We sell home-office furniture to households by mail order and need a white computer desk with a hutch, delivered flat-packed. One piece must hold a family's computer, papers and books in a spare room or bedroom.

1. Volume: 5,000 a year.
2. Room: at most 1700 mm wide, 700 mm deep and 1650 mm high, everything included. Writing surface 700 to 800 mm from the floor.
3. Delivery: no piece longer than 1750 mm; complete desk at most 90 kg.
4. Assembly at home with a cross-head screwdriver, wall fixing excepted. It must come apart again for a house move.
5. Seated user: knee space at least 650 mm wide and 580 mm high.
6. Keyboard and mouse, together 650 mm wide, 170 mm deep and 45 mm high, stow under the desktop and draw out fully clear of its front edge. Load 10 kg.
7. Monitor on its stand, 600 mm wide and 420 mm high, under the hutch. Cable plugs up to 30 mm across pass out at the back.
8. Computer tower, 210 mm wide, 430 mm high, 480 mm deep and 15 kg, behind a door. Its warm air must escape with the door shut.
9. Two stationery drawers for 10 kg each, and one for 20 kg of letter-size hanging folders, which need rails 305 mm apart and 240 mm of depth below the rails' top edges. All open at least 300 mm.
10. Books in the hutch: one row up to 280 mm tall, one up to 180 mm, 10 kg a row.
11. Desktop: 50 kg spread over it, sagging less than 1/200 of the span.
12. Safety: no tipping when a 25 kg child hangs on an open drawer with all drawers loaded and open. Fixing to the wall is allowed.

The maker is a general furniture factory with panel, solid-wood, machining, finishing and light metal shops, and trade suppliers of boards, timber, metal, plastics and fittings.

**Design reasoning**

**Fitting a tower and hanging files beside the knees**

The tower and the files set the layout. Stacking them in one narrow column fails: 430 mm of tower and 240 mm of hanging folder use up the whole 670 mm between the pedestal floor and the desktop, before any board, slide or stationery drawer. So they stand side by side in one pedestal at the right.

The drawer bay follows from the folders. Rails 305 apart fit a box 316.5 wide inside; two 12 mm sides and 13 mm a side for slides make 366.5. The tower bay is 273.5 wide. With three 15 mm uprights, the pedestal is 685. A 762 knee opening and a 53 mm stile at the left end bring the carcass to 1500.

**A hutch that stands over the uprights**

The monitor sets the height: desktop at 765, a 470 bay, a 15 mm shelf, 200 mm cubbies and a 15 mm top make 1465. On the right the cubbies are 320 high for the tall books.

Full-height sides would save a joint, but the base is 579 deep behind the fronts and the hutch sides only 257. Each L-shaped side would waste a piece 322 x 685. Instead the desktop lies on the base, and the hutch's two sides and middle upright stand exactly over the end panel and the pedestal's outer sides. Book loads go straight down and do not bend the desktop.

**Board thickness against the 90 kg limit**

The carcass is MDF bought faced with white melamine, 15 mm thick apart from its 3 mm backs. At 750 kg/m³ the thick boards come to about 5.9 m² x 11.25 = 67 kg, the thin ones 8 and the fittings 6: about 81 kg. Going to 18 mm throughout adds 13 kg and breaks the limit.

Over the 800 mm knee span, the desktop's share of 500 N is 267 N. As a simple beam 597 x 15, with a modulus of 3000 MPa, it sags 3.5 mm; the limit is 4.0. The modesty panel under its rear part helps further.

The 800 mm hutch shelf sags 3.1 mm alone under 100 N. Its dividers also tie it to the hutch top.

**Joints that a buyer can undo**

Screws through the faces would be simple, but they would mark the desktop and wear their holes at each move. The main joints are therefore cams 15 mm across, 76 in all, drawing on steel bolts. Dry beech dowels beside them take the shear. Bolt holes 12 deep leave 3 mm under the opposite face.

Two 3 mm backs, screwed on, and the modesty panel stop racking. The hutch back also laps the rear edges of desktop and top, tying the two halves together. A short rib under the pedestal floor takes the partition's load to the ground; without it the floor would carry that load near mid-span, 655 mm between the sides.

**Getting the keyboard past the stile**

The stile stiffens the end panel's free front edge, but stands 38 mm inside it. A runner fixed to the panel would send the tray into the stile, so the left runner sits on a 38 mm pine batten. Dowels into the panel and the stile carry the batten. Its three screws only draw it up, and end 3.5 mm short of the panel's outer face.

The tray is 736 wide and 18 thick, with 74 mm above it. Bought roller runners open 215 mm. As the tray starts 20 behind the desktop's edge, 195 mm comes clear.

**A door that breathes**

A plain door would shut the heat in. Slots routed through one board would let it out, but the raw fibre inside a 6 mm slot is hard to sand and paint. So the door has twelve separate slats, coated on their edges before gluing. Each has a tongue at both ends, 20 long and half the thickness, in a housing in the back of the stile; the housings set the 56 mm pitch. Tongues and housings have 5 mm corners, which a router can cut.

Eight of the eleven gaps lie below the cabinet shelf: 8 x 6 x 176 mm is 84 cm². Three 120 mm holes in the pedestal back pass air and plugs.

The door weighs about 2.1 kg. Hinges with 26 mm cups suit its thin stile: the 11.5 mm bore leaves 3.5 mm of board.

**Drawers and file rails**

Loaded, the file drawer weighs about 25 kg and each shallow one about 12. A child hanging on one adds 25 kg, and the 50 or 37 kg would overload the usual 45 kg and 25 kg pairs of slides. So all three get the same 68 kg pair, 53 high but still 12.7 thick, which fits the 13 mm a side. All open 350.

The file rails are 3 x 15 round-edged steel flat, cut to length and zinc-plated. Each carries 100 N over 341 mm: 100 x 341 / 8 over a section modulus of 99 mm³ is 43 MPa, low for S235. They drop into slots in the front and back, so they need no fixings.

**What the factory makes and what it buys**

At 5,000 a year, rectangles from stock sheet and catalogue fittings need no special tooling. Boards are sawn, routed and bored. Open edges are sealed, sanded and painted, which treats the arched plinth, the slats and the eased show edges alike. Slides, runners, hinges, pulls, knob, cams, glides and straps are bought, and the holes follow their patterns.

**Order of assembly**

Rails, hinge plates, bolts and dowels go on while the boards lie flat. The partition is screwed to the pedestal floor; rib, sides and plinth follow. Then come the modesty panel with its shelf, the end panel, the desktop and the pedestal back. The hutch is built separately with its back screwed on, lifted onto the desktop and locked, and its back is then screwed to the desktop's rear edge. Straps, cabinet shelf, door, tray and drawers come last.

**Check against the brief**

1. Volume: stock materials and no special tooling suit the rate, about 20 desks a working day. The shops' hours, above all for painting edges, aren't shown and must be worked out.
2. Room: met. 1540 wide at the hutch top, 627 deep over pulls and straps, 1465 high; desktop at 765.
3. Delivery: met. Longest piece 1540; about 81 kg by the sum above. The specification's 72.9 kg would need board near 670 kg/m³, so weigh a first set before printing a figure.
4. Assembly: met. Every screw, bolt and cam has a cross recess. The door arrives glued, and the other boards come apart, though the screwed joints lose some grip at each move.
5. Knee space: met, 762 x 655 as far back as the knee shelf.
6. Keyboard: met, with 195 clear, 736 wide and 74 high. The tray sags 1.3 mm under 100 N as a simple beam, and with its load puts 13 kg on runners rated at 25 kg a pair.
7. Monitor: met, 762 x 470, with a 38 mm cable hole.
8. Tower: size met, with 258 wide at the hinges, 480 high and 579 deep. Load met: the floor under it spans only 273.5 between the left side and the rib. Cooling is to be tested.
9. Drawers: met. Rails 305 apart, 251 below their tops, 350 opening; 25 and 12 kg loaded, on slides rated at 68.
10. Books: met, 320 and 200 high. A 10 kg row stresses the 800 mm shelf to about 1 MPa, against some 20 for MDF.
11. Desktop: met when first loaded, 3.5 mm against 4.0 from the load, without counting the modesty panel. The top's own 5.4 kg over the knee span would add 0.7 on the same sum, so the panel's help is needed to keep the total under 4.0. As a plate resting on the panel too, the top sags about 2.6 in all. Creep under lasting loads, here and on the book shelves, must still be worked out from the board maker's figures.
12. Tipping: met by calculation with the straps fixed; to be tested. 250 N at 383 mm ahead of the front glides is 96 N m. Even if the desk's own weight only balanced the loaded drawers, the two straps, 590 mm behind those glides, would share 163 N. Each is rated at 50 kg. With the child, a drawer puts about 37 or 50 kg on slides rated at 68. That rating is for a spread load, and a child at the very front strains them harder, so they may still bend. Before release, each drawer must be tested loaded and open, with the child's weight at its very front.

Weak spots remain:
- Without straps, a pull of about 90 N at the hutch top may tip the desk with its loaded tray and drawers out, an estimate to be tested. The instructions must have the straps fixed before any drawer is loaded.
- 500 N on a small patch at the front of the knee span may bend the desktop about 11 mm, an estimate to be tested. A 40 mm rail beneath would stiffen it, but leave only 34 mm for the keyboard. A 25 mm steel angle would leave 49, and must be sized before release.
- The runners leave the rear of the tray under the desktop.
- The knee shelf is 340 mm behind the desktop's edge, so knees have good depth only with the tray out.
- The door opens to 105 degrees and then leans across the drawers; it must be swung back to about 80 before they open. A stop at that angle has to be added.
- Eight screw heads show on top of the hutch.

design.py (build123d, millimetres) builds the pieces and their assembly, and ends with product, the parts list, where each made piece names the folder of its shop programs. Its other words: bodies: what moves as one, the first standing still; joins: how the copies of a body hold; joints: a tree, each at 0 in the pose drawn; after: joints that move first; holds_by: the pair that keeps a setting, or hand, or load; stops: copies that meet at the end of a range; order: each copy with the way it comes from, and how far; show: about six seconds of the product at work; carries: the load of its use; yearly: how many are made in a year; spec: the ratings, loads, sizes and flows of such a product. Part 1 of 2:

FILE: design.py
"""Flat-pack computer desk with hutch. x runs to the right from the middle, y back from the front, z up from the floor."""
from collections import defaultdict, namedtuple

from build123d import *

# Desk
WIDTH, DEPTH, HEIGHT = 1500, 600, 1465
DESK_H = 765
T = 15  # all MDF is bought faced with white melamine; its open edges are sealed, sanded and painted in place of edge band
BACK_T = 3  # back panels
EASE = 1  # chamfer round the show faces; the other edges are only sanded and are drawn sharp
STILE_W = 53
PEDESTAL_W = 685
PLINTH_H, PLINTH_FOOT, ARCH_H = 80, 65, 40
MODESTY_Y, KNEE_SHELF_Z, KNEE_SHELF_D = 485, 445, 145
TRAY_Y, TRAY_Z, TRAY_T, TRAY_D = 20, 658, 18, 275
BATTEN_Z, BATTEN_H = 640, 50  # carries the left runner behind the stile
BATTEN_BORE_D, BATTEN_BORE_DEPTH, BATTEN_DOWEL_INSET = 12, 9.5, 13  # counterbores behind the runner; dowels in its front end
RIB_Y, RIB_L = 170, 270  # stands under the partition, well back from the arch
END_CAMS = (80, 235, 465)  # from the front
LEG_CAMS, PLINTH_CAM_Z = (100, 350, 600), 50  # from the floor
GLIDE_D, GLIDE_H, GLIDE_STEM, GLIDE_RIBS_D = 14, 3, 10, 5.1  # the barbed ribs are 5.5 across and are drawn as they lie squeezed in the hole
CABINET_SHELF_Z, CABINET_SHELF_D, NOTCH_DEPTH = 560, 560, 4  # over a computer tower, notched over its pins
VENT_D, VENT_Z, VENT_PITCH, VENTS = 120, 170, 150, 3  # for the tower's plugs and warm air

# Door and drawers
GAP, REVEAL = 3, 2  # between the fronts; above and below them
BEHIND = 3  # between the fronts and the carcass
DOOR_W, DOOR_STILE_W = 296, 60
SLATS, SLAT_H, SLAT_PITCH = 12, 50, 56
TONGUE_T, TONGUE_L, TONGUE_R, GLUE = T / 2, 20, 5, 0.2  # each tongue lies in a housing of its own in the back of a stile
FRONT_W, DRAWER_FRONT_H, FILE_FRONT_H = 385, 160, 340
BOX_T, BOX_RISE, DRAWER_SIDE_H, FILE_SIDE_H, BOX_SCREW_PITCH = 12, 12, 100, 180, 40
BOTTOM_T, GROOVE_Z, GROOVE_DEPTH, PLAY = 4, 10, 6, 0.5
RAIL_T, RAIL_H, RAIL_TOP, RAILS_APART = 3, 15, 265, 305  # round-edged flat bar for letter-size hanging folders
KNOB_X, KNOB_Z, KNOB_D = 25, 627, 28
KNOB_H, KNOB_RIM_Z, KNOB_STEM_D, KNOB_WALL, KNOB_SCREW_L = 20, 12, 8, 2, 25
M4, KNOB_THREAD_L, KNOB_TAP_DRILL, KNOB_DRILL_L = 4, 12, 3.3, 16
PULL_W, PULL_LIP_W, PULL_TOP, PULL_LIP, PULL_TIP_Y, PULL_TIP_R, PULL_SCREWS = 85, 58, 24, -10, -4, 4, 64  # heights from the screws
HOOD_W, HOOD_H, BEAD_W = 50, 30.5, 2.5
HOOD_OUT, BEAD_H, BEAD_R, PULL_WALL = 22, 4, 1.2, 1.8  # out from the drawer front
FILE_PULL_Z = 160  # over the front's lower edge
DRAFT, ROOT_R = 3, 0.5  # of the knob's stem and the pull's lip

# Hutch
HUTCH_D, OVERHANG = 275, 20
HUTCH_CAMS = (388, 516)  # from the desk's front
SHORT_CUBBY_H, TALL_CUBBY_H, CUBBIES = 200, 320, 3  # cubbies on each shelf
CABLE_D, CABLE_X, CABLE_Z = 38, -88, 835
BACK_SCREWS = 8  # along each long edge of the back
STRAP_X, STRAP_L, STRAP_W, STRAP_T, STRAP_EYE_T = 560, 200, 15, 1.2, 5  # anti-tip straps behind the hutch

# Knock-down fittings on the 32 mm system: 15 mm cams, their bolts and 6 x 30 dowels
SYSTEM, SYSTEM_EDGE, SYSTEM_D = 32, 37, 5
INSET, DEEP_INSET, STILE_INSET, SCREW_INSET, BOX_INSET = 48, 64, 96, 70, 30  # from a board's corner to its first fitting
CAM_D, CAM_PLAY, CAM_UNDER, CAM_TRACK_R, CAM_TRACK_OFF, CAM_ROOF, CAM_LOCKED = 15, 0.3, 3.5, 5.6, 0.75, 2.5, 165
BOLTS = {"Cam bolt": (34, 8), "Long cam bolt": (44, 8), "Slim cam bolt": (24, 7)}  # from the edge to the cam's centre; bore in the edge
BOLT_THREAD_D, BOLT_THREAD_L = 6.2, 11
BOLT_SHANK_D, BOLT_NECK_D, BOLT_HEAD_D, BOLT_HEAD_H, BOLT_SHORT = 6, 4, 6.8, 2.5, 1.6
DOWEL_D, DOWEL_L, DOWEL_IN_FACE, DOWEL_SPARE = 6, 30, 10, 2
PIN_L, PIN_IN, PIN_COLLAR_D, PIN_COLLAR_T = 16, 7.5, 7, 1.5  # 5 mm shelf pin
# Slides, runners and hinge plates take screws under the usual 16 mm, so that no tip comes near a board's far face
SCREWS = {"Panel screw": (4, 35), "Drawer screw": (3, 30), "Fitting screw": (3.5, 12), "Small screw": (3, 14),
          "Batten screw": (4, 40), "Track screw": (4, 13), "Rail screw": (4, 10)}
LOW_HEADS = {"Batten screw": (10, 2), "Track screw": (7.5, 1.4), "Rail screw": (7.5, 1.4)}  # across and high, flat underneath; the others are countersunk
PILOTS, CLEAR = {3: 2, 3.5: 2.5, 4: 2.8}, 0.5  # pilot hole for each screw diameter; play in a clearance hole
BUMPER_D, BUMPER_H = 10, 3  # behind the door
SIDE_PLAY = 0.3  # a side: slides and runners take a drawer up to 1 mm narrow, but never a wide one

# Ball-bearing slides 350, full extension: one size for all drawers, rated above a loaded file drawer with a child hanging on it
Slide = namedtuple("Slide", "height middle_h inner_h steel ball kg")
SLIDES = {"Slide": Slide(53, 45.4, 37.8, 1.2, 3.5, 68)}
SLIDE_L, SLIDE_T, SLIDE_MIDDLE_Z, SLIDE_BALL_Z, SLIDE_HOLE = 350, 12.7, 3.4, 7.6, 4.5
SLIDE_GAP = SLIDE_T + SIDE_PLAY  # the rails give by the play; the drawer rail is drawn so much deeper
SLIDE_LUG, SLIDE_LUG_Y, LEVER_L, LEVER_T = 5, 8, 30, 1.2
SLIDE_CABINET_HOLES, SLIDE_DRAWER_HOLES = (37, 165, 325), (35, 175, 315)

# Roller runner 300
RUNNER_L, RUNNER_TRAVEL, RUNNER_GAP, RUNNER_H, RUNNER_STEEL, RUNNER_UNDER = 300, 215, 12.5, 24, 1.2, 3
ROLLER_D, ROLLER_W, ROLLER_X, ROLLER_TOP, RUNNER_CHEEK_H, RUNNER_MOUTH, RUNNER_STOP = 20, 8, 14, 27, 35, 48, 1.2
TRAY_GAP = RUNNER_GAP + SIDE_PLAY
REAR_ROLLER_X = RUNNER_L - RUNNER_STEEL - ROLLER_D / 2
RUNNER_HOLE, RUNNER_WALL_HOLES, RUNNER_TRAY_HOLES, RUNNER_TRAY_IN = 4.5, (37, 165, 261), (40, 150, 250), 6

# Concealed hinge, 26 mm cup, half overlay, for doors from 14 mm thick and up to 3 kg
CUP_D, CUP_PLAY, CUP_DEPTH, CUP_MIDDLE, CUP_FLANGE_T, CUP_SCREWS, CUP_SCREWS_IN = 26, 0.2, 10.5, 9.5, 1.2, 38, 14.5
HINGE_PIN, HINGE_PLATE_T, HINGE_HOLE, HINGE_OVERLAY, HINGE_INSET, HINGE_OPEN = (-7.6, 0, -0.7), 2, 4.2, 7.5, 64, 105
HINGE_PLATE_X, HINGE_SADDLE, HINGE_ARM_H = BEHIND + SYSTEM_EDGE, (40, 9, 6), 12  # the arm slides onto the plate's saddle, under the head of its clamp screw
HINGE_CLAMP_X, HINGE_CLAMP_L, HINGE_SET_X = 54, 10, 23
CUP_SCREW_PROUD = SCREWS["Fitting screw"][0] / 2  # the cone of the head ends on the door

# Directions, and faces that follow from the sizes
RIGHT, BACK, UP = Vector(1, 0, 0), Vector(0, 1, 0), Vector(0, 0, 1)
LEFT, FRONT, DOWN = -RIGHT, -BACK, -UP
HALF, INSIDE = WIDTH / 2, WIDTH / 2 - T
UNDER_DESK, UNDER_TOP = DESK_H - T, HEIGHT - T
CARCASS_Y, REAR_Y, HUTCH_Y = T + BEHIND, DEPTH - BACK_T, DEPTH - HUTCH_D
PEDESTAL_X = HALF - PEDESTAL_W
DOOR_X = PEDESTAL_X + DOOR_W
PARTITION_X = DOOR_X - HINGE_OVERLAY
DOOR_Z = (PLINTH_H + REVEAL, UNDER_DESK - REVEAL)
KNEE_X = -HALF + STILE_W

PLACES = defaultdict(list)  # where the copies of each piece stand
MATERIALS = {}  # of the pieces that are made; each board adds its own
FINISHES = {"MDF": "white melamine", "pine": "white paint", "mild steel S235": "zinc steel"}


def fit(piece, place):
    """Adds a copy of a piece to the desk, and gives its name."""
    PLACES[piece].append(Location(place))
    return f"{piece}-{len(PLACES[piece])}"


def put(copies, side=UP, travel=60):
    return [{"put": copies, "from": side, "travel": travel}]


def group(name, steps, side=UP, travel=60):
    return [{"group": name, "steps": steps}, *put([f"@{name}"], side, travel)]


class Board:
    """A board between two values of each of x, y and z, with the holes and slots that its fittings need."""

    def __init__(self, piece, x, y, z, eased=None, turned=(0, 0, 0), material="MDF"):
        self.low, self.high = (Vector(end(x), end(y), end(z)) for end in (min, max))
        self.size, self.centre = self.high - self.low, (self.low + self.high) / 2
        self.normal, self.across, self.along = sorted((RIGHT, BACK, UP), key=self.extent)
        self.piece, self.name = piece, fit(piece, Pos(self.centre) * Rot(*turned))
        self.eased, self.holes, self.slots = eased, defaultdict(list), []
        MATERIALS[piece] = material
        self.fitted = []  # steps of assembly that are done on it while it lies flat

    def extent(self, way):
        return abs(self.size.dot(way))

    def edge(self, side, inset=INSET, places=None, count=2):
        """Points on the middle of an edge: at these places along it, or evenly spaced and inset from its corners."""
        run = self.across if side.dot(self.along) else self.along
        first, last = self.low.dot(run) + inset, self.high.dot(run) - inset
        places = places or [first + (last - first) * k / (count - 1) for k in range(count)]
        return [self.centre + side * self.extent(side) / 2 + run * (place - self.centre.dot(run)) for place in places]

    def bore(self, at, into, d, depth=None, sink=0):
        self.holes[d, depth or self.extent(into), sink].append(Plane(at - self.centre, z_dir=-into))

    def slot(self, start, end, into, width, depth):
        self.slots.append((Plane((start + end) / 2 - self.centre, x_dir=end - start, z_dir=-into), (end - start).length, width, depth))


def bring(board, side=UP, travel=60):
    """Puts a board in place, with what has been fitted to it."""
    return group(board.name, put([board.name]) + board.fitted, side, travel) if board.fitted else put([board.name], side, travel)


def dowel(board, side, other, points):
    """Dowels that stand in the other board and enter one side of this one."""
    in_face = 0 if side == DOWN else DOWEL_SPARE  # the spare depth lies over an upright dowel
    for point in points:
        other.bore(point, side, DOWEL_D, DOWEL_IN_FACE + in_face)
        board.bore(point, -side, DOWEL_D, DOWEL_L - DOWEL_IN_FACE + DOWEL_SPARE - in_face)
    other.fitted += put([fit("Dowel", Plane(point, z_dir=-side)) for point in points], -side)


def cam_joint(board, side, other, face, inset=INSET, places=None, bolt="Cam bolt"):
    """Cams in one face of a board draw its edge onto bolts in the other; dowels take the shear. Gives the steps that lock it."""
    points, t, (reach, bore) = board.edge(side, inset, places), board.extent(face), BOLTS[bolt]
    span = points[-1] - points[0]
    if span.length > 3 * SYSTEM:
        dowels = [points[0] + span.normalized() * SYSTEM, points[-1] - span.normalized() * SYSTEM]
    else:
        dowels = [points[0] + span / 2 if span.length else points[0] + DOWN * SYSTEM]
    pins, locks = [], []
    for point in points:
        seat = point - side * reach + face * t / 2
        other.bore(point, side, SYSTEM_D, BOLT_THREAD_L + 1)
        board.bore(point, -side, bore, reach)
        board.bore(seat, -face, CAM_D, t / 2 + CAM_UNDER)
        pins.append(fit(bolt, Plane(point, z_dir=-side)))
        cam = fit("Cam" if t == T else "Drawer cam", Location(Plane(seat, x_dir=side, z_dir=face)) * Rot(Z=-CAM_LOCKED))
        locks.append({"put": [cam], "from": face, "travel": 60, "turn": {"at": seat, "axis": face, "angle": CAM_LOCKED}})
    other.fitted += put(pins, -side)
    dowel(board, side, other, dowels)
    return locks


def screw(board, points, into, proud, kind="Fitting screw"):
    """Screws in pilot holes at these points of a board; their length begins proud of it by what they hold."""
    d, length = SCREWS[kind]
    for point in points:
        board.bore(point, into, PILOTS[d], round(2 * (length - proud + CLEAR)) / 2)
    return put([fit(kind, Plane(point - into * proud, z_dir=-into)) for point in points], -into, length + 5)


def screw_through(near, far, points, into, kind="Panel screw"):
    """Countersunk screws through the near board, at points where it lies on the far one."""
    d, t = SCREWS[kind][0], near.extent(into)
    for point in points:
        near.bore(point - into * t, into, d + CLEAR, sink=2 * d)
    return screw(far, points, into, t, kind)


def push_in(board, points, into, kind, depth):
    """Pins that are pushed into system holes."""
    for point in points:
        board.bore(point, into, SYSTEM_D, depth + 2)
    pins = [fit(kind, Plane(point, z_dir=-into)) for point in points]
    board.fitted += put(pins, -into)
    return pins


# The boards of the base
DESKTOP = Board("Desktop", (-HALF, HALF), (0, REAR_Y), (UNDER_DESK, DESK_H), UP)
END_PANEL = Board("End panel", (-HALF, -INSIDE), (CARCASS_Y, REAR_Y), (GLIDE_H, UNDER_DESK))
LEG_STILE = Board("Leg stile", (-HALF, KNEE_X), (BEHIND, CARCASS_Y), (GLIDE_H, UNDER_DESK), FRONT)
BATTEN = Board("Runner batten", (-INSIDE, KNEE_X), (CARCASS_Y, TRAY_Y + RUNNER_L), (BATTEN_Z, BATTEN_Z + BATTEN_H), material="pine")
LEFT_SIDE = Board("Pedestal left side", (PEDESTAL_X, PEDESTAL_X + T), (CARCASS_Y, REAR_Y), (GLIDE_H, UNDER_DESK))
RIGHT_SIDE = Board("Pedestal right side", (INSIDE, HALF), (CARCASS_Y, REAR_Y), (GLIDE_H, UNDER_DESK))
PARTITION = Board("Partition", (PARTITION_X, PARTITION_X + T), (CARCASS_Y, REAR_Y), (PLINTH_H, UNDER_DESK))
FLOOR = Board("Pedestal floor", (PEDESTAL_X + T, INSIDE), (CARCASS_Y, REAR_Y), (PLINTH_H - T, PLINTH_H))
RIB = Board("Floor rib", (PARTITION_X, PARTITION_X + T), (RIB_Y, RIB_Y + RIB_L), (GLIDE_H, FLOOR.low.Z))
PLINTH = Board("Plinth", (PEDESTAL_X, HALF), (BEHIND, CARCASS_Y), (GLIDE_H, PLINTH_H))
PEDESTAL_BACK = Board("Pedestal back", (PEDESTAL_X, HALF), (REAR_Y, DEPTH), (PLINTH_H - T, UNDER_DESK - REVEAL))
MODESTY = Board("Modesty panel", (-INSIDE, PEDESTAL_X), (MODESTY_Y, MODESTY_Y + T), (KNEE_SHELF_Z, UNDER_DESK))
KNEE_SHELF = Board("Knee shelf", (-INSIDE, PEDESTAL_X), (MODESTY_Y - KNEE_SHELF_D, MODESTY_Y), (KNEE_SHELF_Z, KNEE_SHELF_Z + T))
TRAY = Board("Keyboard tray", (KNEE_X + TRAY_GAP, PEDESTAL_X - TRAY_GAP), (TRAY_Y, TRAY_Y + TRAY_D), (TRAY_Z, TRAY_Z + TRAY_T), UP)
CABINET_SHELF = Board("Cabinet shelf", (PEDESTAL_X + T + REVEAL, PARTITION_X - REVEAL), (REAR_Y - REVEAL - CABINET_SHELF_D, REAR_Y - REVEAL),
                      (CABINET_SHELF_Z, CABINET_SHELF_Z + T))
for k in range(VENTS):
    PEDESTAL_BACK.bore(Vector(CABINET_SHELF.centre.X, DEPTH, VENT_Z + k * VENT_PITCH), FRONT, VENT_D)

# The boards of the hutch
INNER_Y, HUTCH_Z = (HUTCH_Y + T, REAR_Y), (DESK_H, UNDER_TOP)
SHORT_Z, TALL_Z = UNDER_TOP - SHORT_CUBBY_H, UNDER_TOP - TALL_CUBBY_H
HUTCH_TOP = Board("Hutch top", (-HALF - OVERHANG, HALF + OVERHANG), (HUTCH_Y - OVERHANG, REAR_Y), (UNDER_TOP, HEIGHT), UP)
HUTCH_LEFT = Board("Hutch left side", (-HALF, -INSIDE), INNER_Y, HUTCH_Z)
HUTCH_RIGHT = Board("Hutch right side", (INSIDE, HALF), INNER_Y, HUTCH_Z)
UPRIGHT = Board("Hutch upright", (PEDESTAL_X, PEDESTAL_X + T), INNER_Y, HUTCH_Z)
LEFT_STILE = Board("Hutch stile", (-HALF, STILE_W - HALF), (HUTCH_Y, HUTCH_Y + T), HUTCH_Z, FRONT)
RIGHT_STILE = Board("Hutch stile", (HALF - STILE_W, HALF), (HUTCH_Y, HUTCH_Y + T), HUTCH_Z, FRONT, turned=(0, 180, 0))
LEFT_SHELF = Board("Left shelf", (-INSIDE, PEDESTAL_X), INNER_Y, (SHORT_Z - T, SHORT_Z))
RIGHT_SHELF = Board("Right shelf", (PEDESTAL_X + T, INSIDE), INNER_Y, (TALL_Z - T, TALL_Z))
HUTCH_BACK = Board("Hutch back", (-HALF, HALF), (REAR_Y, DEPTH), (UNDER_DESK, HEIGHT))  # it laps the rear edges of the desktop and the top
HUTCH_BACK.bore(Vector(CABLE_X, DEPTH, CABLE_Z), FRONT, CABLE_D)


def dividers(piece, shelf, faces):
    """Dividers that part a shelf into equal cubbies, each with the face that has its cams."""
    pitch = (shelf.size.X + T) / CUBBIES
    return [(Board(piece, (shelf.low.X + k * pitch - T, shelf.low.X + k * pitch), INNER_Y, (shelf.high.Z, UNDER_TOP),
                   turned=(0, 0, 0 if face == faces[0] else 180)), face) for k, face in enumerate(faces, 1)]


SHORT_DIVIDERS = dividers("Short divider", LEFT_SHELF, (LEFT, LEFT))
TALL_DIVIDERS = dividers("Tall divider", RIGHT_SHELF, (RIGHT, LEFT))

# The boards of the door
KNOB_STILE = Board("Knob stile", (PEDESTAL_X, PEDESTAL_X + DOOR_STILE_W), (0, T), DOOR_Z, FRONT)
HINGE_STILE = Board("Hinge stile", (DOOR_X - DOOR_STILE_W, DOOR_X), (0, T), DOOR_Z, FRONT)
SLAT_BOARDS = [Board("Slat", (KNOB_STILE.high.X - TONGUE_L, HINGE_STILE.low.X + TONGUE_L), (0, T), (z, z + SLAT_H), FRONT)
               for z in range(DOOR_Z[0], DOOR_Z[1], SLAT_PITCH)]

Drawer = namedtuple("Drawer", "front left right back bottom rails middles steps")  # middles: the slides' middle rails, each with a point on its axis

def drawer(kind, slides, z, front_h, side_h, back_h, pull_z):
    """A drawer on its two slides, from the lower edge of its front."""
    x0, x1 = PARTITION.high.X + SLIDE_GAP, INSIDE - SLIDE_GAP
    y1, z0, steel = CARCASS_Y + SLIDE_L - BOX_T, z + BOX_RISE, SLIDES[slides].steel
    front = Board(f"{kind} front", (DOOR_X + GAP, DOOR_X + GAP + FRONT_W), (0, T), (z, z + front_h), FRONT)
    left = Board(f"{kind} left side", (x0, x0 + BOX_T), (T, y1), (z0, z0 + side_h))
    right = Board(f"{kind} right side", (x1 - BOX_T, x1), (T, y1), (z0, z0 + side_h))
    back = Board(f"{kind} back", (x0, x1), (y1, y1 + BOX_T), (z0, z0 + back_h))
    housed = GROOVE_DEPTH - PLAY
    bottom = Board("Drawer bottom", (left.high.X - housed, right.low.X + housed), (T - housed, y1 + housed), (z0 + GROOVE_Z, z0 + GROOVE_Z + BOTTOM_T))
    groove_w, groove_z = BOTTOM_T + PLAY, z0 + GROOVE_Z + (BOTTOM_T + PLAY) / 2
    for board, y, into, span in ((front, T, FRONT, bottom), (back, y1, BACK, back)):
        board.slot(Vector(span.low.X, y, groove_z), Vector(span.high.X, y, groove_z), into, groove_w, GROOVE_DEPTH)
    steps, locks, runners, middles = put([back.name]), [], [], []
    for side, wall, out in ((left, PARTITION, LEFT), (right, RIGHT_SIDE, RIGHT)):
        x = side.centre.X - out.X * BOX_T / 2
        side.slot(Vector(x, T, groove_z), Vector(x, y1, groove_z), out, groove_w, GROOVE_DEPTH)
        corner = side.edge(BACK, BOX_INSET, count=(side_h - 2 * BOX_INSET) // BOX_SCREW_PITCH + 1)
        steps += put([side.name], FRONT) + screw_through(back, side, corner, FRONT, "Drawer screw")
        locks += cam_joint(side, FRONT, front, -out, inset=BOX_INSET, bolt="Slim cam bolt")
        slide = Plane((wall.centre.X - out.X * T / 2, CARCASS_Y, side.centre.Z), x_dir=FRONT, z_dir=-out)
        middles.append((fit(f"{slides} middle rail", slide), slide.from_local_coords((0, 0, SLIDE_GAP / 2))))
        wall.fitted += put([fit(f"{slides} cabinet rail", slide), middles[-1][0]], -out)
        wall.fitted += screw(wall, [slide.origin + BACK * y for y in SLIDE_CABINET_HOLES], out, steel, "Track screw")
        runners += put([fit(f"{slides} drawer rail", slide), fit(f"{slides} lever", slide)], out)
        runners += screw(side, [slide.origin + BACK * y - out * SLIDE_GAP for y in SLIDE_DRAWER_HOLES], -out, steel, "Rail screw")
    steps += put([bottom.name], FRONT, SLIDE_L + 20)
    pull = Vector(front.centre.X, 0, z + pull_z)
    steps += bring(front, FRONT) + locks + runners + put([fit("Cup pull", Plane(pull, x_dir=RIGHT, z_dir=FRONT))], FRONT)
    steps += screw(front, [pull + way * PULL_SCREWS / 2 for way in (LEFT, RIGHT)], BACK, PULL_WALL, "Small screw")
    rails, slot_w = [], RAIL_T + PLAY  # a file rail goes into a tall slot of the front, then drops into a slot that is open at the top of the back
    for x in (back.centre.X - RAILS_APART / 2, back.centre.X + RAILS_APART / 2) if kind == "File" else ():
        rail = Board("File rail", (x - RAIL_T / 2, x + RAIL_T / 2), (bottom.low.Y, bottom.high.Y), (z0 + RAIL_TOP - RAIL_H, z0 + RAIL_TOP),
                     material="mild steel S235")
        for board, y, into, top in ((front, T, FRONT, rail.high.Z + RAIL_H), (back, y1, BACK, back.high.Z)):
            board.slot(Vector(x, y, rail.low.Z + slot_w / 2), Vector(x, y, top), into, slot_w, GROOVE_DEPTH)
        rails.append(rail)
        steps.append({"put": [rail.name], "path": [UP * (RAIL_H + PLAY), BACK * BOX_T, UP * 100]})
    return Drawer(front, left, right, back, bottom, rails, middles, steps)


FILE = drawer("File", "Slide", DOOR_Z[0], FILE_FRONT_H, FILE_SIDE_H, RAIL_TOP, FILE_PULL_Z)
MIDDLE = drawer("Drawer", "Slide", FILE.front.high.Z + GAP, DRAWER_FRONT_H, DRAWER_SIDE_H, DRAWER_SIDE_H, DRAWER_FRONT_H / 2)
UPPER = drawer("Drawer", "Slide", MIDDLE.front.high.Z + GAP, DRAWER_FRONT_H, DRAWER_SIDE_H, DRAWER_SIDE_H, DRAWER_FRONT_H / 2)
DRAWERS = {"file drawer": FILE, "middle drawer": MIDDLE, "upper drawer": UPPER}

# Keyboard tray on its runners; the batten brings the left one out past the stile
TRAY_STEPS = put([TRAY.name])
for hand, wall, x, inward in (("Left", BATTEN, KNEE_X, RIGHT), ("Right", LEFT_SIDE, PEDESTAL_X, LEFT)):
    runner = Plane((x, TRAY_Y, TRAY_Z - RUNNER_UNDER), x_dir=UP.cross(inward), z_dir=inward)
    wall.fitted += put([fit(f"{hand} runner track", runner)], inward)
    wall.fitted += screw(wall, [runner.origin + Vector(0, y, RUNNER_H / 2) for y in RUNNER_WALL_HOLES], -inward, RUNNER_STEEL, "Track screw")
    TRAY_STEPS += put([fit(f"{hand} runner rail", runner.offset(SIDE_PLAY))], DOWN)
    TRAY_STEPS += screw(TRAY, [Vector(x, TRAY_Y + y, TRAY_Z) + inward * (TRAY_GAP + RUNNER_TRAY_IN) for y in RUNNER_TRAY_HOLES], UP, RUNNER_STEEL, "Rail screw")

# Dowels into the end panel and the stile carry the batten; its screws only draw it to the panel
dowel(BATTEN, LEFT, END_PANEL, BATTEN.edge(LEFT, SYSTEM_EDGE))
dowel(BATTEN, FRONT, LEG_STILE, BATTEN.edge(FRONT, BATTEN_DOWEL_INSET))
for point in BATTEN.edge(RIGHT, SCREW_INSET, count=3):
    BATTEN.bore(point, LEFT, SCREWS["Batten screw"][0] + CLEAR)
    BATTEN.bore(point, LEFT, BATTEN_BORE_D, BATTEN_BORE_DEPTH)
screw_batten = screw(END_PANEL, BATTEN.edge(LEFT, SCREW_INSET, count=3), LEFT, BATTEN.size.X - BATTEN_BORE_DEPTH, "Batten screw")

# Cabinet shelf on four pins, with a spare hole above and below each; its notches keep it from sliding
SHELF_PINS = []
for wall, x, into in ((LEFT_SIDE, LEFT_SIDE.high.X, LEFT), (PARTITION, PARTITION_X, RIGHT)):
    notches = [Vector(x, y, CABINET_SHELF_Z) for y in (CARCASS_Y + SYSTEM_EDGE, REAR_Y - SYSTEM_EDGE)]
    seats = [notch + UP * (NOTCH_DEPTH - SYSTEM_D / 2) for notch in notches]
    SHELF_PINS += push_in(wall, seats, into, "Shelf pin", PIN_IN)
    for notch in notches:
        CABINET_SHELF.slot(notch, notch - into * (PIN_L - PIN_IN + PLAY), UP, SYSTEM_D + PLAY, NOTCH_DEPTH)
    for spare in [seat + way * SYSTEM for seat in seats for way in (UP, DOWN)]:
        wall.bore(spare, into, SYSTEM_D, PIN_IN + 2)

# Door, with knob, hinges and bumpers
knob = Vector(PEDESTAL_X + KNOB_X, 0, KNOB_Z)
KNOB_STILE.bore(knob + BACK * T, FRONT, M4 + CLEAR)
DOOR_STEPS = put([KNOB_STILE.name, HINGE_STILE.name]) + put([slat.name for slat in SLAT_BOARDS], BACK)
DOOR_STEPS += put([fit("Knob", Plane(knob, z_dir=FRONT))], FRONT) + put([fit("Knob screw", Plane(knob + BACK * T, z_dir=BACK))], BACK)
BUMPERS = []
for z in (DOOR_Z[0] + HINGE_INSET, DOOR_Z[1] - HINGE_INSET):
    hinge = Plane((PARTITION_X, T, z), x_dir=BACK, z_dir=LEFT)
    HINGE_STILE.bore(hinge.origin + LEFT * CUP_MIDDLE, FRONT, CUP_D, CUP_DEPTH + 1)
    DOOR_STEPS += put([fit("Hinge cup", hinge), fit("Hinge arm", hinge)], BACK)
    DOOR_STEPS += screw(HINGE_STILE, [hinge.origin + LEFT * CUP_SCREWS_IN + way * CUP_SCREWS / 2 for way in (UP, DOWN)], FRONT, CUP_SCREW_PROUD)
    PARTITION.fitted += put([fit("Hinge plate", hinge)], LEFT) + put([fit("Hinge screw", Location(hinge) * Pos(HINGE_CLAMP_X, 0, HINGE_ARM_H))], LEFT)
    PARTITION.fitted += screw(PARTITION, [hinge.origin + BACK * HINGE_PLATE_X + way * SYSTEM / 2 for way in (UP, DOWN)], RIGHT, HINGE_PLATE_T)
    BUMPERS.append(fit("Bumper", Plane((LEFT_SIDE.centre.X, T, z), z_dir=FRONT)))
DOOR_STEPS += put(BUMPERS, BACK)

# Glides: those under the uprights and the rib carry the weight, and those under the stile and the plinth keep open drawers from tipping it
FEET = {wall: wall.edge(DOWN, SYSTEM) for wall in (END_PANEL, LEFT_SIDE, RIGHT_SIDE, RIB)}
FEET |= {LEG_STILE: LEG_STILE.edge(DOWN, places=[LEG_STILE.centre.X]), PLINTH: PLINTH.edge(DOWN, PLINTH_FOOT / 2)}
GLIDES = {glide: board.name for board, points in FEET.items() for glide in push_in(board, points, UP, "Glide", GLIDE_STEM)}

# Joints of the base, as the steps that lock them
lock_leg = cam_joint(END_PANEL, FRONT, LEG_STILE, RIGHT, places=LEG_CAMS)
lock_floor = cam_joint(FLOOR, LEFT, LEFT_SIDE, DOWN, inset=DEEP_INSET) + cam_joint(FLOOR, RIGHT, RIGHT_SIDE, DOWN, inset=DEEP_INSET)
lock_rib = cam_joint(RIB, UP, FLOOR, LEFT)
lock_plinth = cam_joint(FLOOR, FRONT, PLINTH, DOWN, inset=STILE_INSET)
lock_plinth += cam_joint(LEFT_SIDE, FRONT, PLINTH, RIGHT, places=[PLINTH_CAM_Z]) + cam_joint(RIGHT_SIDE, FRONT, PLINTH, LEFT, places=[PLINTH_CAM_Z])
lock_knee = []
for side, wall in ((RIGHT, LEFT_SIDE), (LEFT, END_PANEL)):
    lock_knee += cam_joint(MODESTY, side, wall, BACK, inset=DEEP_INSET) + cam_joint(KNEE_SHELF, side, wall, DOWN, inset=BOX_INSET)
lock_desktop = cam_joint(END_PANEL, UP, DESKTOP, RIGHT, places=END_CAMS, bolt="Long cam bolt")
for wall, face in ((LEFT_SIDE, RIGHT), (PARTITION, LEFT), (RIGHT_SIDE, LEFT)):
    lock_desktop += cam_joint(wall, UP, DESKTOP, face, inset=DEEP_INSET, bolt="Long cam bolt")
lock_desktop += cam_joint(MODESTY, UP, DESKTOP, BACK, inset=MODESTY.size.X / 4, bolt="Long cam bolt")
MODESTY.fitted += put([KNEE_SHELF.name], FRONT) + screw_through(MODESTY, KNEE_SHELF, KNEE_SHELF.edge(BACK, MODESTY.size.X / 3), FRONT)
END_PANEL.fitted += put([BATTEN.name], RIGHT) + screw_batten + BATTEN.fitted + bring(LEG_STILE, FRONT) + lock_leg
screw_partition = screw_through(FLOOR, PARTITION, PARTITION.edge(DOWN, SCREW_INSET, count=3), UP)
screw_pedestal_back = [step for board in (LEFT_SIDE, PARTITION, RIGHT_SIDE) for step in screw_through(
    PEDESTAL_BACK, board, board.edge(BACK, places=(PLINTH_H + SCREW_INSET, (PLINTH_H + UNDER_DESK) / 2, UNDER_DESK - SCREW_INSET)), FRONT, "Small screw")]
screw_pedestal_back += screw_through(PEDESTAL_BACK, FLOOR, FLOOR.edge(BACK, FLOOR.size.X / 4), FRONT, "Small screw")

# Joints of the hutch
lock_shelves, lock_top, lock_hutch, stand_dividers, screw_dividers, screw_hutch_back = [], [], [], [], [], []
for shelf, left, right, row in ((LEFT_SHELF, HUTCH_LEFT, UPRIGHT, SHORT_DIVIDERS), (RIGHT_SHELF, UPRIGHT, HUTCH_RIGHT, TALL_DIVIDERS)):
    lock_shelves += cam_joint(shelf, LEFT, left, DOWN) + cam_joint(shelf, RIGHT, right, DOWN)
    screw_hutch_back += screw_through(HUTCH_BACK, shelf, shelf.edge(BACK, shelf.size.X / 6, count=3), FRONT, "Small screw")
    for divider, face in row:
        stand_dividers += put([divider.name]) + cam_joint(divider, DOWN, shelf, face)
        screw_dividers += screw_through(HUTCH_TOP, divider, divider.edge(UP, SCREW_INSET), DOWN)
for wall, stile, face in ((HUTCH_LEFT, LEFT_STILE, RIGHT), (HUTCH_RIGHT, RIGHT_STILE, LEFT)):
    lock_stile = cam_joint(wall, FRONT, stile, face, inset=STILE_INSET)
    wall.fitted += bring(stile, FRONT) + lock_stile
for wall, face in ((HUTCH_LEFT, RIGHT), (UPRIGHT, RIGHT), (HUTCH_RIGHT, LEFT)):
    lock_top += cam_joint(wall, UP, HUTCH_TOP, face, places=HUTCH_CAMS)
    lock_hutch += cam_joint(wall, DOWN, DESKTOP, face, places=HUTCH_CAMS)
    screw_hutch_back += screw_through(HUTCH_BACK, wall, wall.edge(BACK, SCREW_INSET, count=4), FRONT, "Small screw")
screw_hutch_back += screw_through(HUTCH_BACK, HUTCH_TOP, HUTCH_TOP.edge(BACK, SCREW_INSET, count=BACK_SCREWS), FRONT, "Small screw")
screw_back_to_desktop = screw_through(HUTCH_BACK, DESKTOP, DESKTOP.edge(BACK, SCREW_INSET, count=BACK_SCREWS), FRONT, "Small screw")

# Two straps hang from the rear edge of the hutch top; the buyer screws their free ends to the wall
anchors, fit_straps = HUTCH_TOP.edge(BACK, places=(-STRAP_X, STRAP_X)), []
for point in anchors:
    HUTCH_BACK.bore(point + BACK * BACK_T, FRONT, SCREWS["Panel screw"][0] + CLEAR)
    fit_straps += put([fit("Wall strap", Plane(point + BACK * BACK_T, x_dir=DOWN, z_dir=BACK))], BACK)
fit_straps += screw(HUTCH_TOP, anchors, FRONT, BACK_T + STRAP_EYE_T, "Panel screw")


def make_board(board, shoulder=0):
    """A board round its own centre: blank, eased show face, slots and holes. A shoulder shortens it for tongues."""
    with BuildPart() as piece:
        Box(*(board.size - board.along * 2 * shoulder))
        if board.eased:
            chamfer(faces().sort_by(Axis((0, 0, 0), board.eased))[-1].edges(), EASE)
        for face, length, width, depth in board.slots:
            with BuildSketch(face):
                SlotCenterToCenter(length, width)
            extrude(amount=-depth, mode=Mode.SUBTRACT)
        for (d, depth, sink), mouths in board.holes.items():
            with Locations(*mouths):
                if sink:
                    CounterSinkHole(d / 2, sink / 2, depth, counter_sink_angle=90)
                else:
                    Hole(d / 2, depth)
    return piece.part


def make_desktop(): return make_board(DESKTOP)
def make_end_panel(): return make_board(END_PANEL)
def make_leg_stile(): return make_board(LEG_STILE)
def make_runner_batten(): return make_board(BATTEN)
def make_pedestal_left_side(): return make_board(LEFT_SIDE)
def make_pedestal_right_side(): return make_board(RIGHT_SIDE)
def make_partition(): return make_board(PARTITION)
def make_pedestal_floor(): return make_board(FLOOR)
def make_floor_rib(): return make_board(RIB)
def make_pedestal_back(): return make_board(PEDESTAL_BACK)
def make_modesty_panel(): return make_board(MODESTY)
def make_knee_shelf(): return make_board(KNEE_SHELF)
def make_keyboard_tray(): return make_board(TRAY)
def make_cabinet_shelf(): return make_board(CABINET_SHELF)
def make_hutch_top(): return make_board(HUTCH_TOP)
def make_hutch_left_side(): return make_board(HUTCH_LEFT)
def make_hutch_right_side(): return make_board(HUTCH_RIGHT)
def make_hutch_upright(): return make_board(UPRIGHT)
def make_hutch_stile(): return make_board(LEFT_STILE)
def make_left_shelf(): return make_board(LEFT_SHELF)
def make_right_shelf(): return make_board(RIGHT_SHELF)
def make_short_divider(): return make_board(SHORT_DIVIDERS[0][0])
def make_tall_divider(): return make_board(TALL_DIVIDERS[0][0])
def make_hutch_back(): return make_board(HUTCH_BACK)
def make_drawer_front(): return make_board(MIDDLE.front)
def make_drawer_left_side(): return make_board(MIDDLE.left)
def make_drawer_right_side(): return make_board(MIDDLE.right)
def make_drawer_back(): return make_board(MIDDLE.back)
def make_drawer_bottom(): return make_board(MIDDLE.bottom)
def make_file_front(): return make_board(FILE.front)
def make_file_left_side(): return make_board(FILE.left)
def make_file_right_side(): return make_board(FILE.right)
def make_file_back(): return make_board(FILE.back)


def make_file_rail():
    with BuildPart() as rail:
        with BuildSketch(Plane.XZ):
            SlotOverall(RAIL_H, RAIL_T, rotation=90)
        extrude(amount=FILE.rails[0].size.Y / 2, both=True)
    return rail.part

def make_plinth():
    half, foot_z = PEDESTAL_W / 2 - PLINTH_FOOT, -PLINTH.size.Z / 2
    with BuildPart() as plinth:
        add(make_board(PLINTH))
        with BuildSketch(Plane.XZ):
            with BuildLine():
                ThreePointArc((-half, foot_z), (0, ARCH_H - PLINTH.centre.Z), (half, foot_z))
                Line((half, foot_z), (-half, foot_z))
            make_face()
        extrude(amount=T, both=True, mode=Mode.SUBTRACT)
    return plinth.part


def door_stile(board, inner):
    heights = [slat.centre.Z - board.centre.Z for slat in SLAT_BOARDS]
    with BuildPart() as stile:
        add(make_board(board))
        with BuildSketch(Plane.XZ.offset(-T / 2)):  # a housing for each slat; the first and the last run out at the ends
            with Locations(*[(inner.X * DOOR_STILE_W / 2, z) for z in (heights[0] - SLAT_H / 2, *heights, heights[-1] + SLAT_H / 2)]):
                RectangleRounded(2 * (TONGUE_L + GLUE), SLAT_H + GLUE, TONGUE_R)
        extrude(amount=TONGUE_T, mode=Mode.SUBTRACT)
    return stile.part


def make_knob_stile(): return door_stile(KNOB_STILE, RIGHT)
def make_hinge_stile(): return door_stile(HINGE_STILE, LEFT)


def make_slat():
    with BuildPart() as slat:
        add(make_board(SLAT_BOARDS[0], shoulder=TONGUE_L))
        with BuildSketch(Plane.XZ.offset(-T / 2)):  # a tongue at each end, flush with the back
            RectangleRounded(SLAT_BOARDS[0].size.X, SLAT_H, TONGUE_R)
        extrude(amount=TONGUE_T)
    return slat.part


# Bought fittings, with plain threads and without flutes or cages
LIP = Plane((0, PULL_LIP, 0), z_dir=BACK.rotate(Axis.X, -DRAFT))  # the cup pull's open side


def hood(grow=0):
    """The cup pull's dome, grown all round by so much, down to its open lip."""
    with BuildPart() as dome:
        with BuildSketch(Plane((0, PULL_LIP, HOOD_OUT - HOOD_W / 2), x_dir=BACK, z_dir=LEFT)):
            Ellipse(HOOD_H + grow, HOOD_W / 2 + grow)
            Rectangle(2 * HOOD_W, HOOD_W, align=(Align.CENTER, Align.MIN), mode=Mode.INTERSECT)
        revolve(axis=Axis((0, 0, HOOD_OUT - HOOD_W / 2), BACK))
        split(bisect_by=Plane.XY)
        split(bisect_by=LIP)
    return dome.part


def make_cup_pull():
    d = SCREWS["Small screw"][0]
    with BuildPart() as pull:
        with BuildSketch() as flange:
            with BuildLine():
                ThreePointArc((-PULL_W / 2, PULL_TIP_Y), (0, PULL_TOP), (PULL_W / 2, PULL_TIP_Y))
                for s in (-1, 1):
                    TangentArc((s * PULL_LIP_W / 2, PULL_LIP), (s * PULL_W / 2, PULL_TIP_Y), tangent=(s, 0))
                Line((-PULL_LIP_W / 2, PULL_LIP), (PULL_LIP_W / 2, PULL_LIP))
            make_face()
            fillet(flange.vertices().filter_by_position(Axis.Y, PULL_TIP_Y - 1, PULL_TIP_Y + 1), PULL_TIP_R)
        extrude(amount=PULL_WALL, dir=UP)
        with BuildSketch(Plane((0, PULL_LIP, 0))):  # bead round the foot of the dome
            Ellipse(HOOD_W / 2 + BEAD_W, HOOD_H + BEAD_W, rotation=180)
        extrude(amount=BEAD_H)
        fillet(edges().group_by(Axis.Z)[-1], BEAD_R)
        split(bisect_by=LIP)
        add(hood())
        for level in (PULL_WALL, BEAD_H):  # inside corners at the foot of the bead and of the dome
            fillet(edges().filter_by_position(Axis.Z, level - 0.1, level + 0.1).sort_by_distance((0, PULL_TOP / 2, level))[0], ROOT_R)
        add(hood(-PULL_WALL), mode=Mode.SUBTRACT)
        with Locations((-PULL_SCREWS / 2, 0, PULL_WALL), (PULL_SCREWS / 2, 0, PULL_WALL)):
            CounterSinkHole((d + CLEAR) / 2, d, PULL_WALL, counter_sink_angle=90)
    return pull.part


def knob_dome(grow=0):
    with BuildPart() as dome:
        with BuildSketch(Plane.XZ):
            with Locations((0, KNOB_RIM_Z)):
                Ellipse(KNOB_D / 2 + grow, KNOB_H - KNOB_RIM_Z + grow)
                Rectangle(KNOB_D, KNOB_H, align=Align.MIN, mode=Mode.INTERSECT)
        revolve(axis=Axis.Z)
    return dome.part


def knob_body():
    """A domed cap, hollow behind, on a tapered stem."""
    with BuildPart() as body:
        add(knob_dome())
        add(knob_dome(-KNOB_WALL), mode=Mode.SUBTRACT)
        with BuildSketch():
            Circle(KNOB_STEM_D / 2)
        extrude(amount=KNOB_H - KNOB_WALL, taper=-DRAFT / 2)
        fillet(edges().filter_by(lambda edge: edge.is_closed).sort_by(Axis.Z)[-1], ROOT_R)
    return body.part


def make_knob():
    with BuildPart() as knob:
        add(knob_body())
        with Locations(Plane.XY.reverse()):
            Hole(M4 / 2, KNOB_THREAD_L)
            Hole(KNOB_TAP_DRILL / 2, KNOB_DRILL_L)
    return knob.part


def turned(*outline):
    with BuildPart() as piece:
        with BuildSketch(Plane.XZ):
            Polygon((0, outline[0][1]), *[(d / 2, z) for d, z in outline], (0, outline[-1][1]), align=None)
        revolve(axis=Axis.Z)
    return piece.part


def with_recess(piece, z, length, depth):
    with BuildPart() as driven:
        add(piece)
        with Locations((0, 0, z)):
            Box(length, length / 5, 2 * depth, mode=Mode.SUBTRACT)
            Box(length / 5, length, 2 * depth, mode=Mode.SUBTRACT)
    return driven.part


def make_wood_screw(kind):
    d, length = SCREWS[kind]
    head = [(d, -d / 2), (2 * d, 0)]
    if kind in LOW_HEADS:
        across, high = LOW_HEADS[kind]
        head = [(d, 0), (across, 0), (across, high / 2), (across - 2 * high, high)]
    return with_recess(turned((0.3, -length), (d, 1.2 * d - length), *head), head[-1][1], d, d / 3)


def make_pan_screw(length):
    return with_recess(turned((M4, -length), (M4, 0), (8, 0), (8, 1.4), (5, 3.1)), 3.1, 4, 2)


def make_cam_bolt(kind):
    reach, bore = BOLTS[kind]
    top, under, collar = reach - BOLT_SHORT, reach - BOLT_SHORT - BOLT_HEAD_H, bore - CLEAR
    return with_recess(turned((SYSTEM_D - 1, -BOLT_THREAD_L), (BOLT_THREAD_D, 2 - BOLT_THREAD_L), (BOLT_THREAD_D, 0), (collar, 0), (collar, 1.5),
                              (BOLT_SHANK_D, 1.5), (BOLT_SHANK_D, under - 5), (BOLT_NECK_D, under - 4), (BOLT_NECK_D, under),
                              (BOLT_HEAD_D, under + 0.5), (BOLT_HEAD_D, top)), top, 4, 1.5)


def make_cam(board_t):
    """Its mouth faces +x; turned clockwise, its off-centre track draws the bolt's head in."""
    height = board_t / 2 + CAM_UNDER
    with BuildPart() as cam:
        Cylinder((CAM_D - CAM_PLAY) / 2, height, align=(Align.CENTER, Align.CENTER, Align.MAX))
        with Locations((CAM_TRACK_OFF, 0, -CAM_ROOF)):
            Cylinder(CAM_TRACK_R, height, align=(Align.CENTER, Align.CENTER, Align.MAX), mode=Mode.SUBTRACT)
            Box(CAM_D, BOLT_HEAD_D + 0.6, height, align=(Align.MIN, Align.CENTER, Align.MAX), mode=Mode.SUBTRACT)
        with BuildSketch(Plane.XZ):  # slot for the bolt's neck
            with Locations((CAM_D / 2, -board_t / 2)):
                Rectangle(CAM_D * 0.75, BOLT_NECK_D + 0.6)
        revolve(axis=Axis.Z, revolution_arc=CAM_LOCKED + 35, mode=Mode.SUBTRACT)
    return with_recess(cam.part, 0, CAM_D / 2, 1.8)


def make_dowel():
    low, high = -DOWEL_IN_FACE, DOWEL_L - DOWEL_IN_FACE
    return turned((DOWEL_D - 2, low), (DOWEL_D, low + 1), (DOWEL_D, high - 1), (DOWEL_D - 2, high))


def make_shelf_pin():
    return turned((SYSTEM_D, -PIN_IN), (SYSTEM_D, 0), (PIN_COLLAR_D, 0), (PIN_COLLAR_D, PIN_COLLAR_T), (SYSTEM_D, PIN_COLLAR_T), (SYSTEM_D, PIN_L - PIN_IN))


def make_glide():
    return turned((SYSTEM_D - 1, -GLIDE_STEM), (GLIDE_RIBS_D, 1 - GLIDE_STEM), (GLIDE_RIBS_D, 0), (GLIDE_D, 0), (GLIDE_D - 2, GLIDE_H))


def make_bumper():
    return turned((8.4, -BUMPER_H), (BUMPER_D, 0))


def make_wall_strap():
    d = SCREWS["Panel screw"][0]
    with BuildPart() as strap:
        Box(STRAP_L, STRAP_W - 2, STRAP_T, align=(Align.MIN, Align.CENTER, Align.MIN))
        with Locations((0, 0, STRAP_EYE_T), (STRAP_L, 0, STRAP_EYE_T)):
            Cylinder(STRAP_W / 2, STRAP_EYE_T, align=(Align.CENTER, Align.CENTER, Align.MAX))
            CounterSinkHole((d + CLEAR) / 2, d, STRAP_EYE_T, counter_sink_angle=90)
    return strap.part


def slide_rail(slide, height, web, lip, length, holes, hole_d, balls, mode):
    """One channel of a ball slide, from its web to its lips, with tracks for rows of balls or with the rows themselves."""
    with BuildPart() as rail:
        with BuildSketch(Plane.YZ):
            with Locations((0, (web + lip) / 2)):
                Rectangle(height, abs(lip - web))
            with Locations((0, (web + lip) / 2 + (slide.steel if lip > web else -slide.steel))):
                Rectangle(height - 2 * slide.steel, abs(lip - web), mode=Mode.SUBTRACT)
            with Locations(*[(s * ((height + other) / 4 - slide.steel / 2), SLIDE_BALL_Z) for other in balls for s in (-1, 1)]):
                Circle(slide.ball / 2 + (0.05 if mode == Mode.SUBTRACT else 0), mode=mode)
        extrude(amount=-length)
        with Locations(*[(-x, 0, web) for x in holes]):
            Hole(hole_d / 2, 2 * slide.steel)
    return rail.part


def make_slide_cabinet_rail(slide):
    with BuildPart() as rail:
        add(slide_rail(slide, slide.height, 0, 10.9, SLIDE_L, SLIDE_CABINET_HOLES, SLIDE_HOLE, [slide.middle_h], Mode.SUBTRACT))
        with Locations((-SLIDE_L, 0, 0)):  # stop when shut
            Box(slide.steel, slide.inner_h, SLIDE_BALL_Z, align=(Align.MIN, Align.CENTER, Align.MIN))
        with Locations(*[(-SLIDE_LUG, s * SLIDE_LUG_Y, slide.steel) for s in (-1, 1)]):  # stops for the middle rail
            Box(SLIDE_LUG, SLIDE_LUG, 2, align=(Align.MIN, Align.CENTER, Align.MIN))
    return rail.part


def make_slide_middle_rail(slide):
    with BuildPart() as rail:
        add(slide_rail(slide, slide.middle_h, SLIDE_MIDDLE_Z, 11.3, SLIDE_L - slide.steel, SLIDE_CABINET_HOLES, 10, [slide.height, slide.inner_h], Mode.ADD))
        with Locations(*[(-SLIDE_LUG - SLIDE_L / 2, s * SLIDE_LUG_Y, SLIDE_MIDDLE_Z) for s in (-1, 1)]):
            Box(SLIDE_LUG, SLIDE_LUG, 2, align=(Align.MAX, Align.CENTER, Align.MAX))
        with Locations((-SLIDE_LUG, 0, SLIDE_MIDDLE_Z)):  # stop for the release lever
            Box(SLIDE_LUG, SLIDE_LUG_Y, SLIDE_LUG, align=(Align.MIN, Align.CENTER, Align.MIN))
    return rail.part


def make_slide_drawer_rail(slide):
    return slide_rail(slide, slide.inner_h, SLIDE_GAP, 5.2, SLIDE_L - slide.steel, SLIDE_DRAWER_HOLES, SLIDE_HOLE, [slide.middle_h], Mode.SUBTRACT)


def make_slide_lever(slide):
    """A springy leaf in the drawer rail: it rides over the middle rail's stop on the way in, and meets it on the way out."""
    x, root, tip = -SLIDE_LUG - SLIDE_L / 2, SLIDE_GAP - slide.steel, SLIDE_MIDDLE_Z + 2.5
    with BuildPart() as lever:
        with BuildSketch(Plane.XZ):
            Polygon((x, tip), (x, tip + LEVER_T), (x - LEVER_L, root), (x - LEVER_L - 10, root), (x - LEVER_L - 10, root - LEVER_T), (x - LEVER_L, root - LEVER_T), align=None)
        extrude(amount=SLIDE_LUG_Y / 2, both=True)
    return lever.part


def make_runner_track():
    """The left one: a channel with the front roller on its cheek, cut away on top to let the rear roller in."""
    deep = RUNNER_GAP - RUNNER_STEEL - 0.5
    with BuildPart() as track:
        Box(RUNNER_L, RUNNER_H, deep, align=Align.MIN)
        with Locations((0, RUNNER_STEEL, RUNNER_STEEL)):
            Box(RUNNER_L - RUNNER_STEEL, RUNNER_H - 2 * RUNNER_STEEL, deep, align=Align.MIN, mode=Mode.SUBTRACT)
            Box(RUNNER_MOUTH, RUNNER_H, deep, align=Align.MIN, mode=Mode.SUBTRACT)
        with BuildSketch():
            RectangleRounded(2 * ROLLER_X, RUNNER_CHEEK_H, ROLLER_D / 2, align=Align.MIN)
        extrude(amount=RUNNER_STEEL)
        with Locations((ROLLER_X, ROLLER_TOP - ROLLER_D / 2, RUNNER_STEEL)):
            Cylinder(ROLLER_D / 2, ROLLER_W, align=(Align.CENTER, Align.CENTER, Align.MIN))
        with Locations(*[(x, RUNNER_H / 2, 0) for x in RUNNER_WALL_HOLES]):
            Hole(RUNNER_HOLE / 2, RUNNER_STEEL)
    return track.part


def make_runner_rail():
    """The left one: a flange under the tray, a flange on the front roller with its stop, and the rear roller."""
    low, web, top, tray = RUNNER_UNDER - RUNNER_STEEL, RUNNER_GAP - RUNNER_STEEL, ROLLER_TOP + RUNNER_STEEL, RUNNER_GAP + 2 * RUNNER_TRAY_IN
    with BuildPart() as rail:
        with BuildSketch(Plane.YZ):
            Polygon((low, web), (ROLLER_TOP, web), (ROLLER_TOP, 1.6), (top, 1.6), (top, RUNNER_GAP), (RUNNER_UNDER, RUNNER_GAP), (RUNNER_UNDER, tray), (low, tray), align=None)
        extrude(amount=RUNNER_L - RUNNER_STEEL, dir=RIGHT)
        with Locations((ROLLER_X + RUNNER_TRAVEL + (RUNNER_STOP * (ROLLER_D - RUNNER_STOP)) ** 0.5, ROLLER_TOP, web)):
            Box(3, RUNNER_STOP, ROLLER_W, align=(Align.MIN, Align.MAX, Align.MAX))
        with Locations((REAR_ROLLER_X, RUNNER_STEEL + ROLLER_D / 2, web)):
            Cylinder(ROLLER_D / 2, ROLLER_W, align=(Align.CENTER, Align.CENTER, Align.MAX))
        with Locations(*[Plane((x, low, RUNNER_GAP + RUNNER_TRAY_IN), z_dir=FRONT) for x in RUNNER_TRAY_HOLES]):
            Hole(RUNNER_HOLE / 2, RUNNER_STEEL)
    return rail.part


def make_hinge_plate():
    with BuildPart() as plate:
        with BuildSketch():
            with Locations((HINGE_PLATE_X, 0)):
                SlotCenterToCenter(SYSTEM, 14, rotation=90)
        extrude(amount=HINGE_PLATE_T)
        with Locations((HINGE_PLATE_X, 0, 0)):
            Box(*HINGE_SADDLE, align=(Align.CENTER, Align.CENTER, Align.MIN))
        with Locations(*[(HINGE_PLATE_X, s * SYSTEM / 2, HINGE_PLATE_T) for s in (-1, 1)]):
            CounterSinkHole(HINGE_HOLE / 2, 3.5, counter_sink_angle=90)
        with Locations((HINGE_CLAMP_X, 0, HINGE_SADDLE[2])):
            Hole(M4 / 2)
    return plate.part


def make_hinge_arm():
    x, _, z = HINGE_PIN
    with BuildPart() as arm:
        with Locations((HINGE_PLATE_X - 3, 0, HINGE_ARM_H)):
            Box(46, 13, HINGE_ARM_H - HINGE_PLATE_T, align=(Align.CENTER, Align.CENTER, Align.MAX))
        with Locations((HINGE_PLATE_X, 0, 0)):
            Box(*HINGE_SADDLE, align=(Align.CENTER, Align.CENTER, Align.MIN), mode=Mode.SUBTRACT)
        with Locations((HINGE_CLAMP_X - M4, 0, HINGE_ARM_H)):  # open slot for the clamp screw
            Box(SYSTEM, HINGE_HOLE, HINGE_ARM_H, align=(Align.MIN, Align.CENTER, Align.MAX), mode=Mode.SUBTRACT)
        with Locations((HINGE_SET_X, 0, HINGE_ARM_H)):  # the screw that sets the door's gap
            Cylinder(3.2, 1.6)
        with BuildSketch(Plane.XZ):  # neck, cranked down to the pin
            Polygon((x - 2.1, z), (x - 0.6, z), (x - 0.6, z + 11), (3, z + 11), (14.5, 5), (14.5, 12), (5, z + 16), (x - 2.1, z + 16), align=None)
            with Locations((x, z)):
                Circle(1.5)
                Circle(1.03, mode=Mode.SUBTRACT)
        extrude(amount=3.8, both=True)
    return arm.part


def make_hinge_cup():
    outside, wall = (CUP_D - CUP_PLAY) / 2, 0.5
    floor = Plane((-CUP_DEPTH, 0, CUP_MIDDLE), z_dir=RIGHT)
    with BuildPart() as cup:
        with Locations(Plane(HINGE_PIN, z_dir=BACK)):
            Cylinder(1, CUP_D)
        with Locations(floor):  # the pin ends in the wall of the cup
            Cylinder(outside - wall / 2, CUP_DEPTH, align=(Align.CENTER, Align.CENTER, Align.MIN), mode=Mode.INTERSECT)
            Cylinder(outside, wall, align=(Align.CENTER, Align.CENTER, Align.MIN))
        with BuildSketch(floor):  # wall
            Circle(outside)
            Circle(outside - wall, mode=Mode.SUBTRACT)
        extrude(amount=CUP_DEPTH)
        with BuildSketch(Plane.YZ):  # flange
            with Locations((0, CUP_SCREWS_IN)):
                SlotOverall(CUP_SCREWS + 12, 13)
            with Locations((0, CUP_MIDDLE)):
                Circle(CUP_D / 2 + CUP_FLANGE_T)
                Circle(outside - wall, mode=Mode.SUBTRACT)
        extrude(amount=CUP_FLANGE_T)
        with Locations(*[Plane((CUP_SCREW_PROUD, s * CUP_SCREWS / 2, CUP_SCREWS_IN), z_dir=RIGHT) for s in (-1, 1)]):
            CounterSinkHole(HINGE_HOLE / 2, 3.5, CUP_SCREW_PROUD, counter_sink_angle=90)
    return cup.part
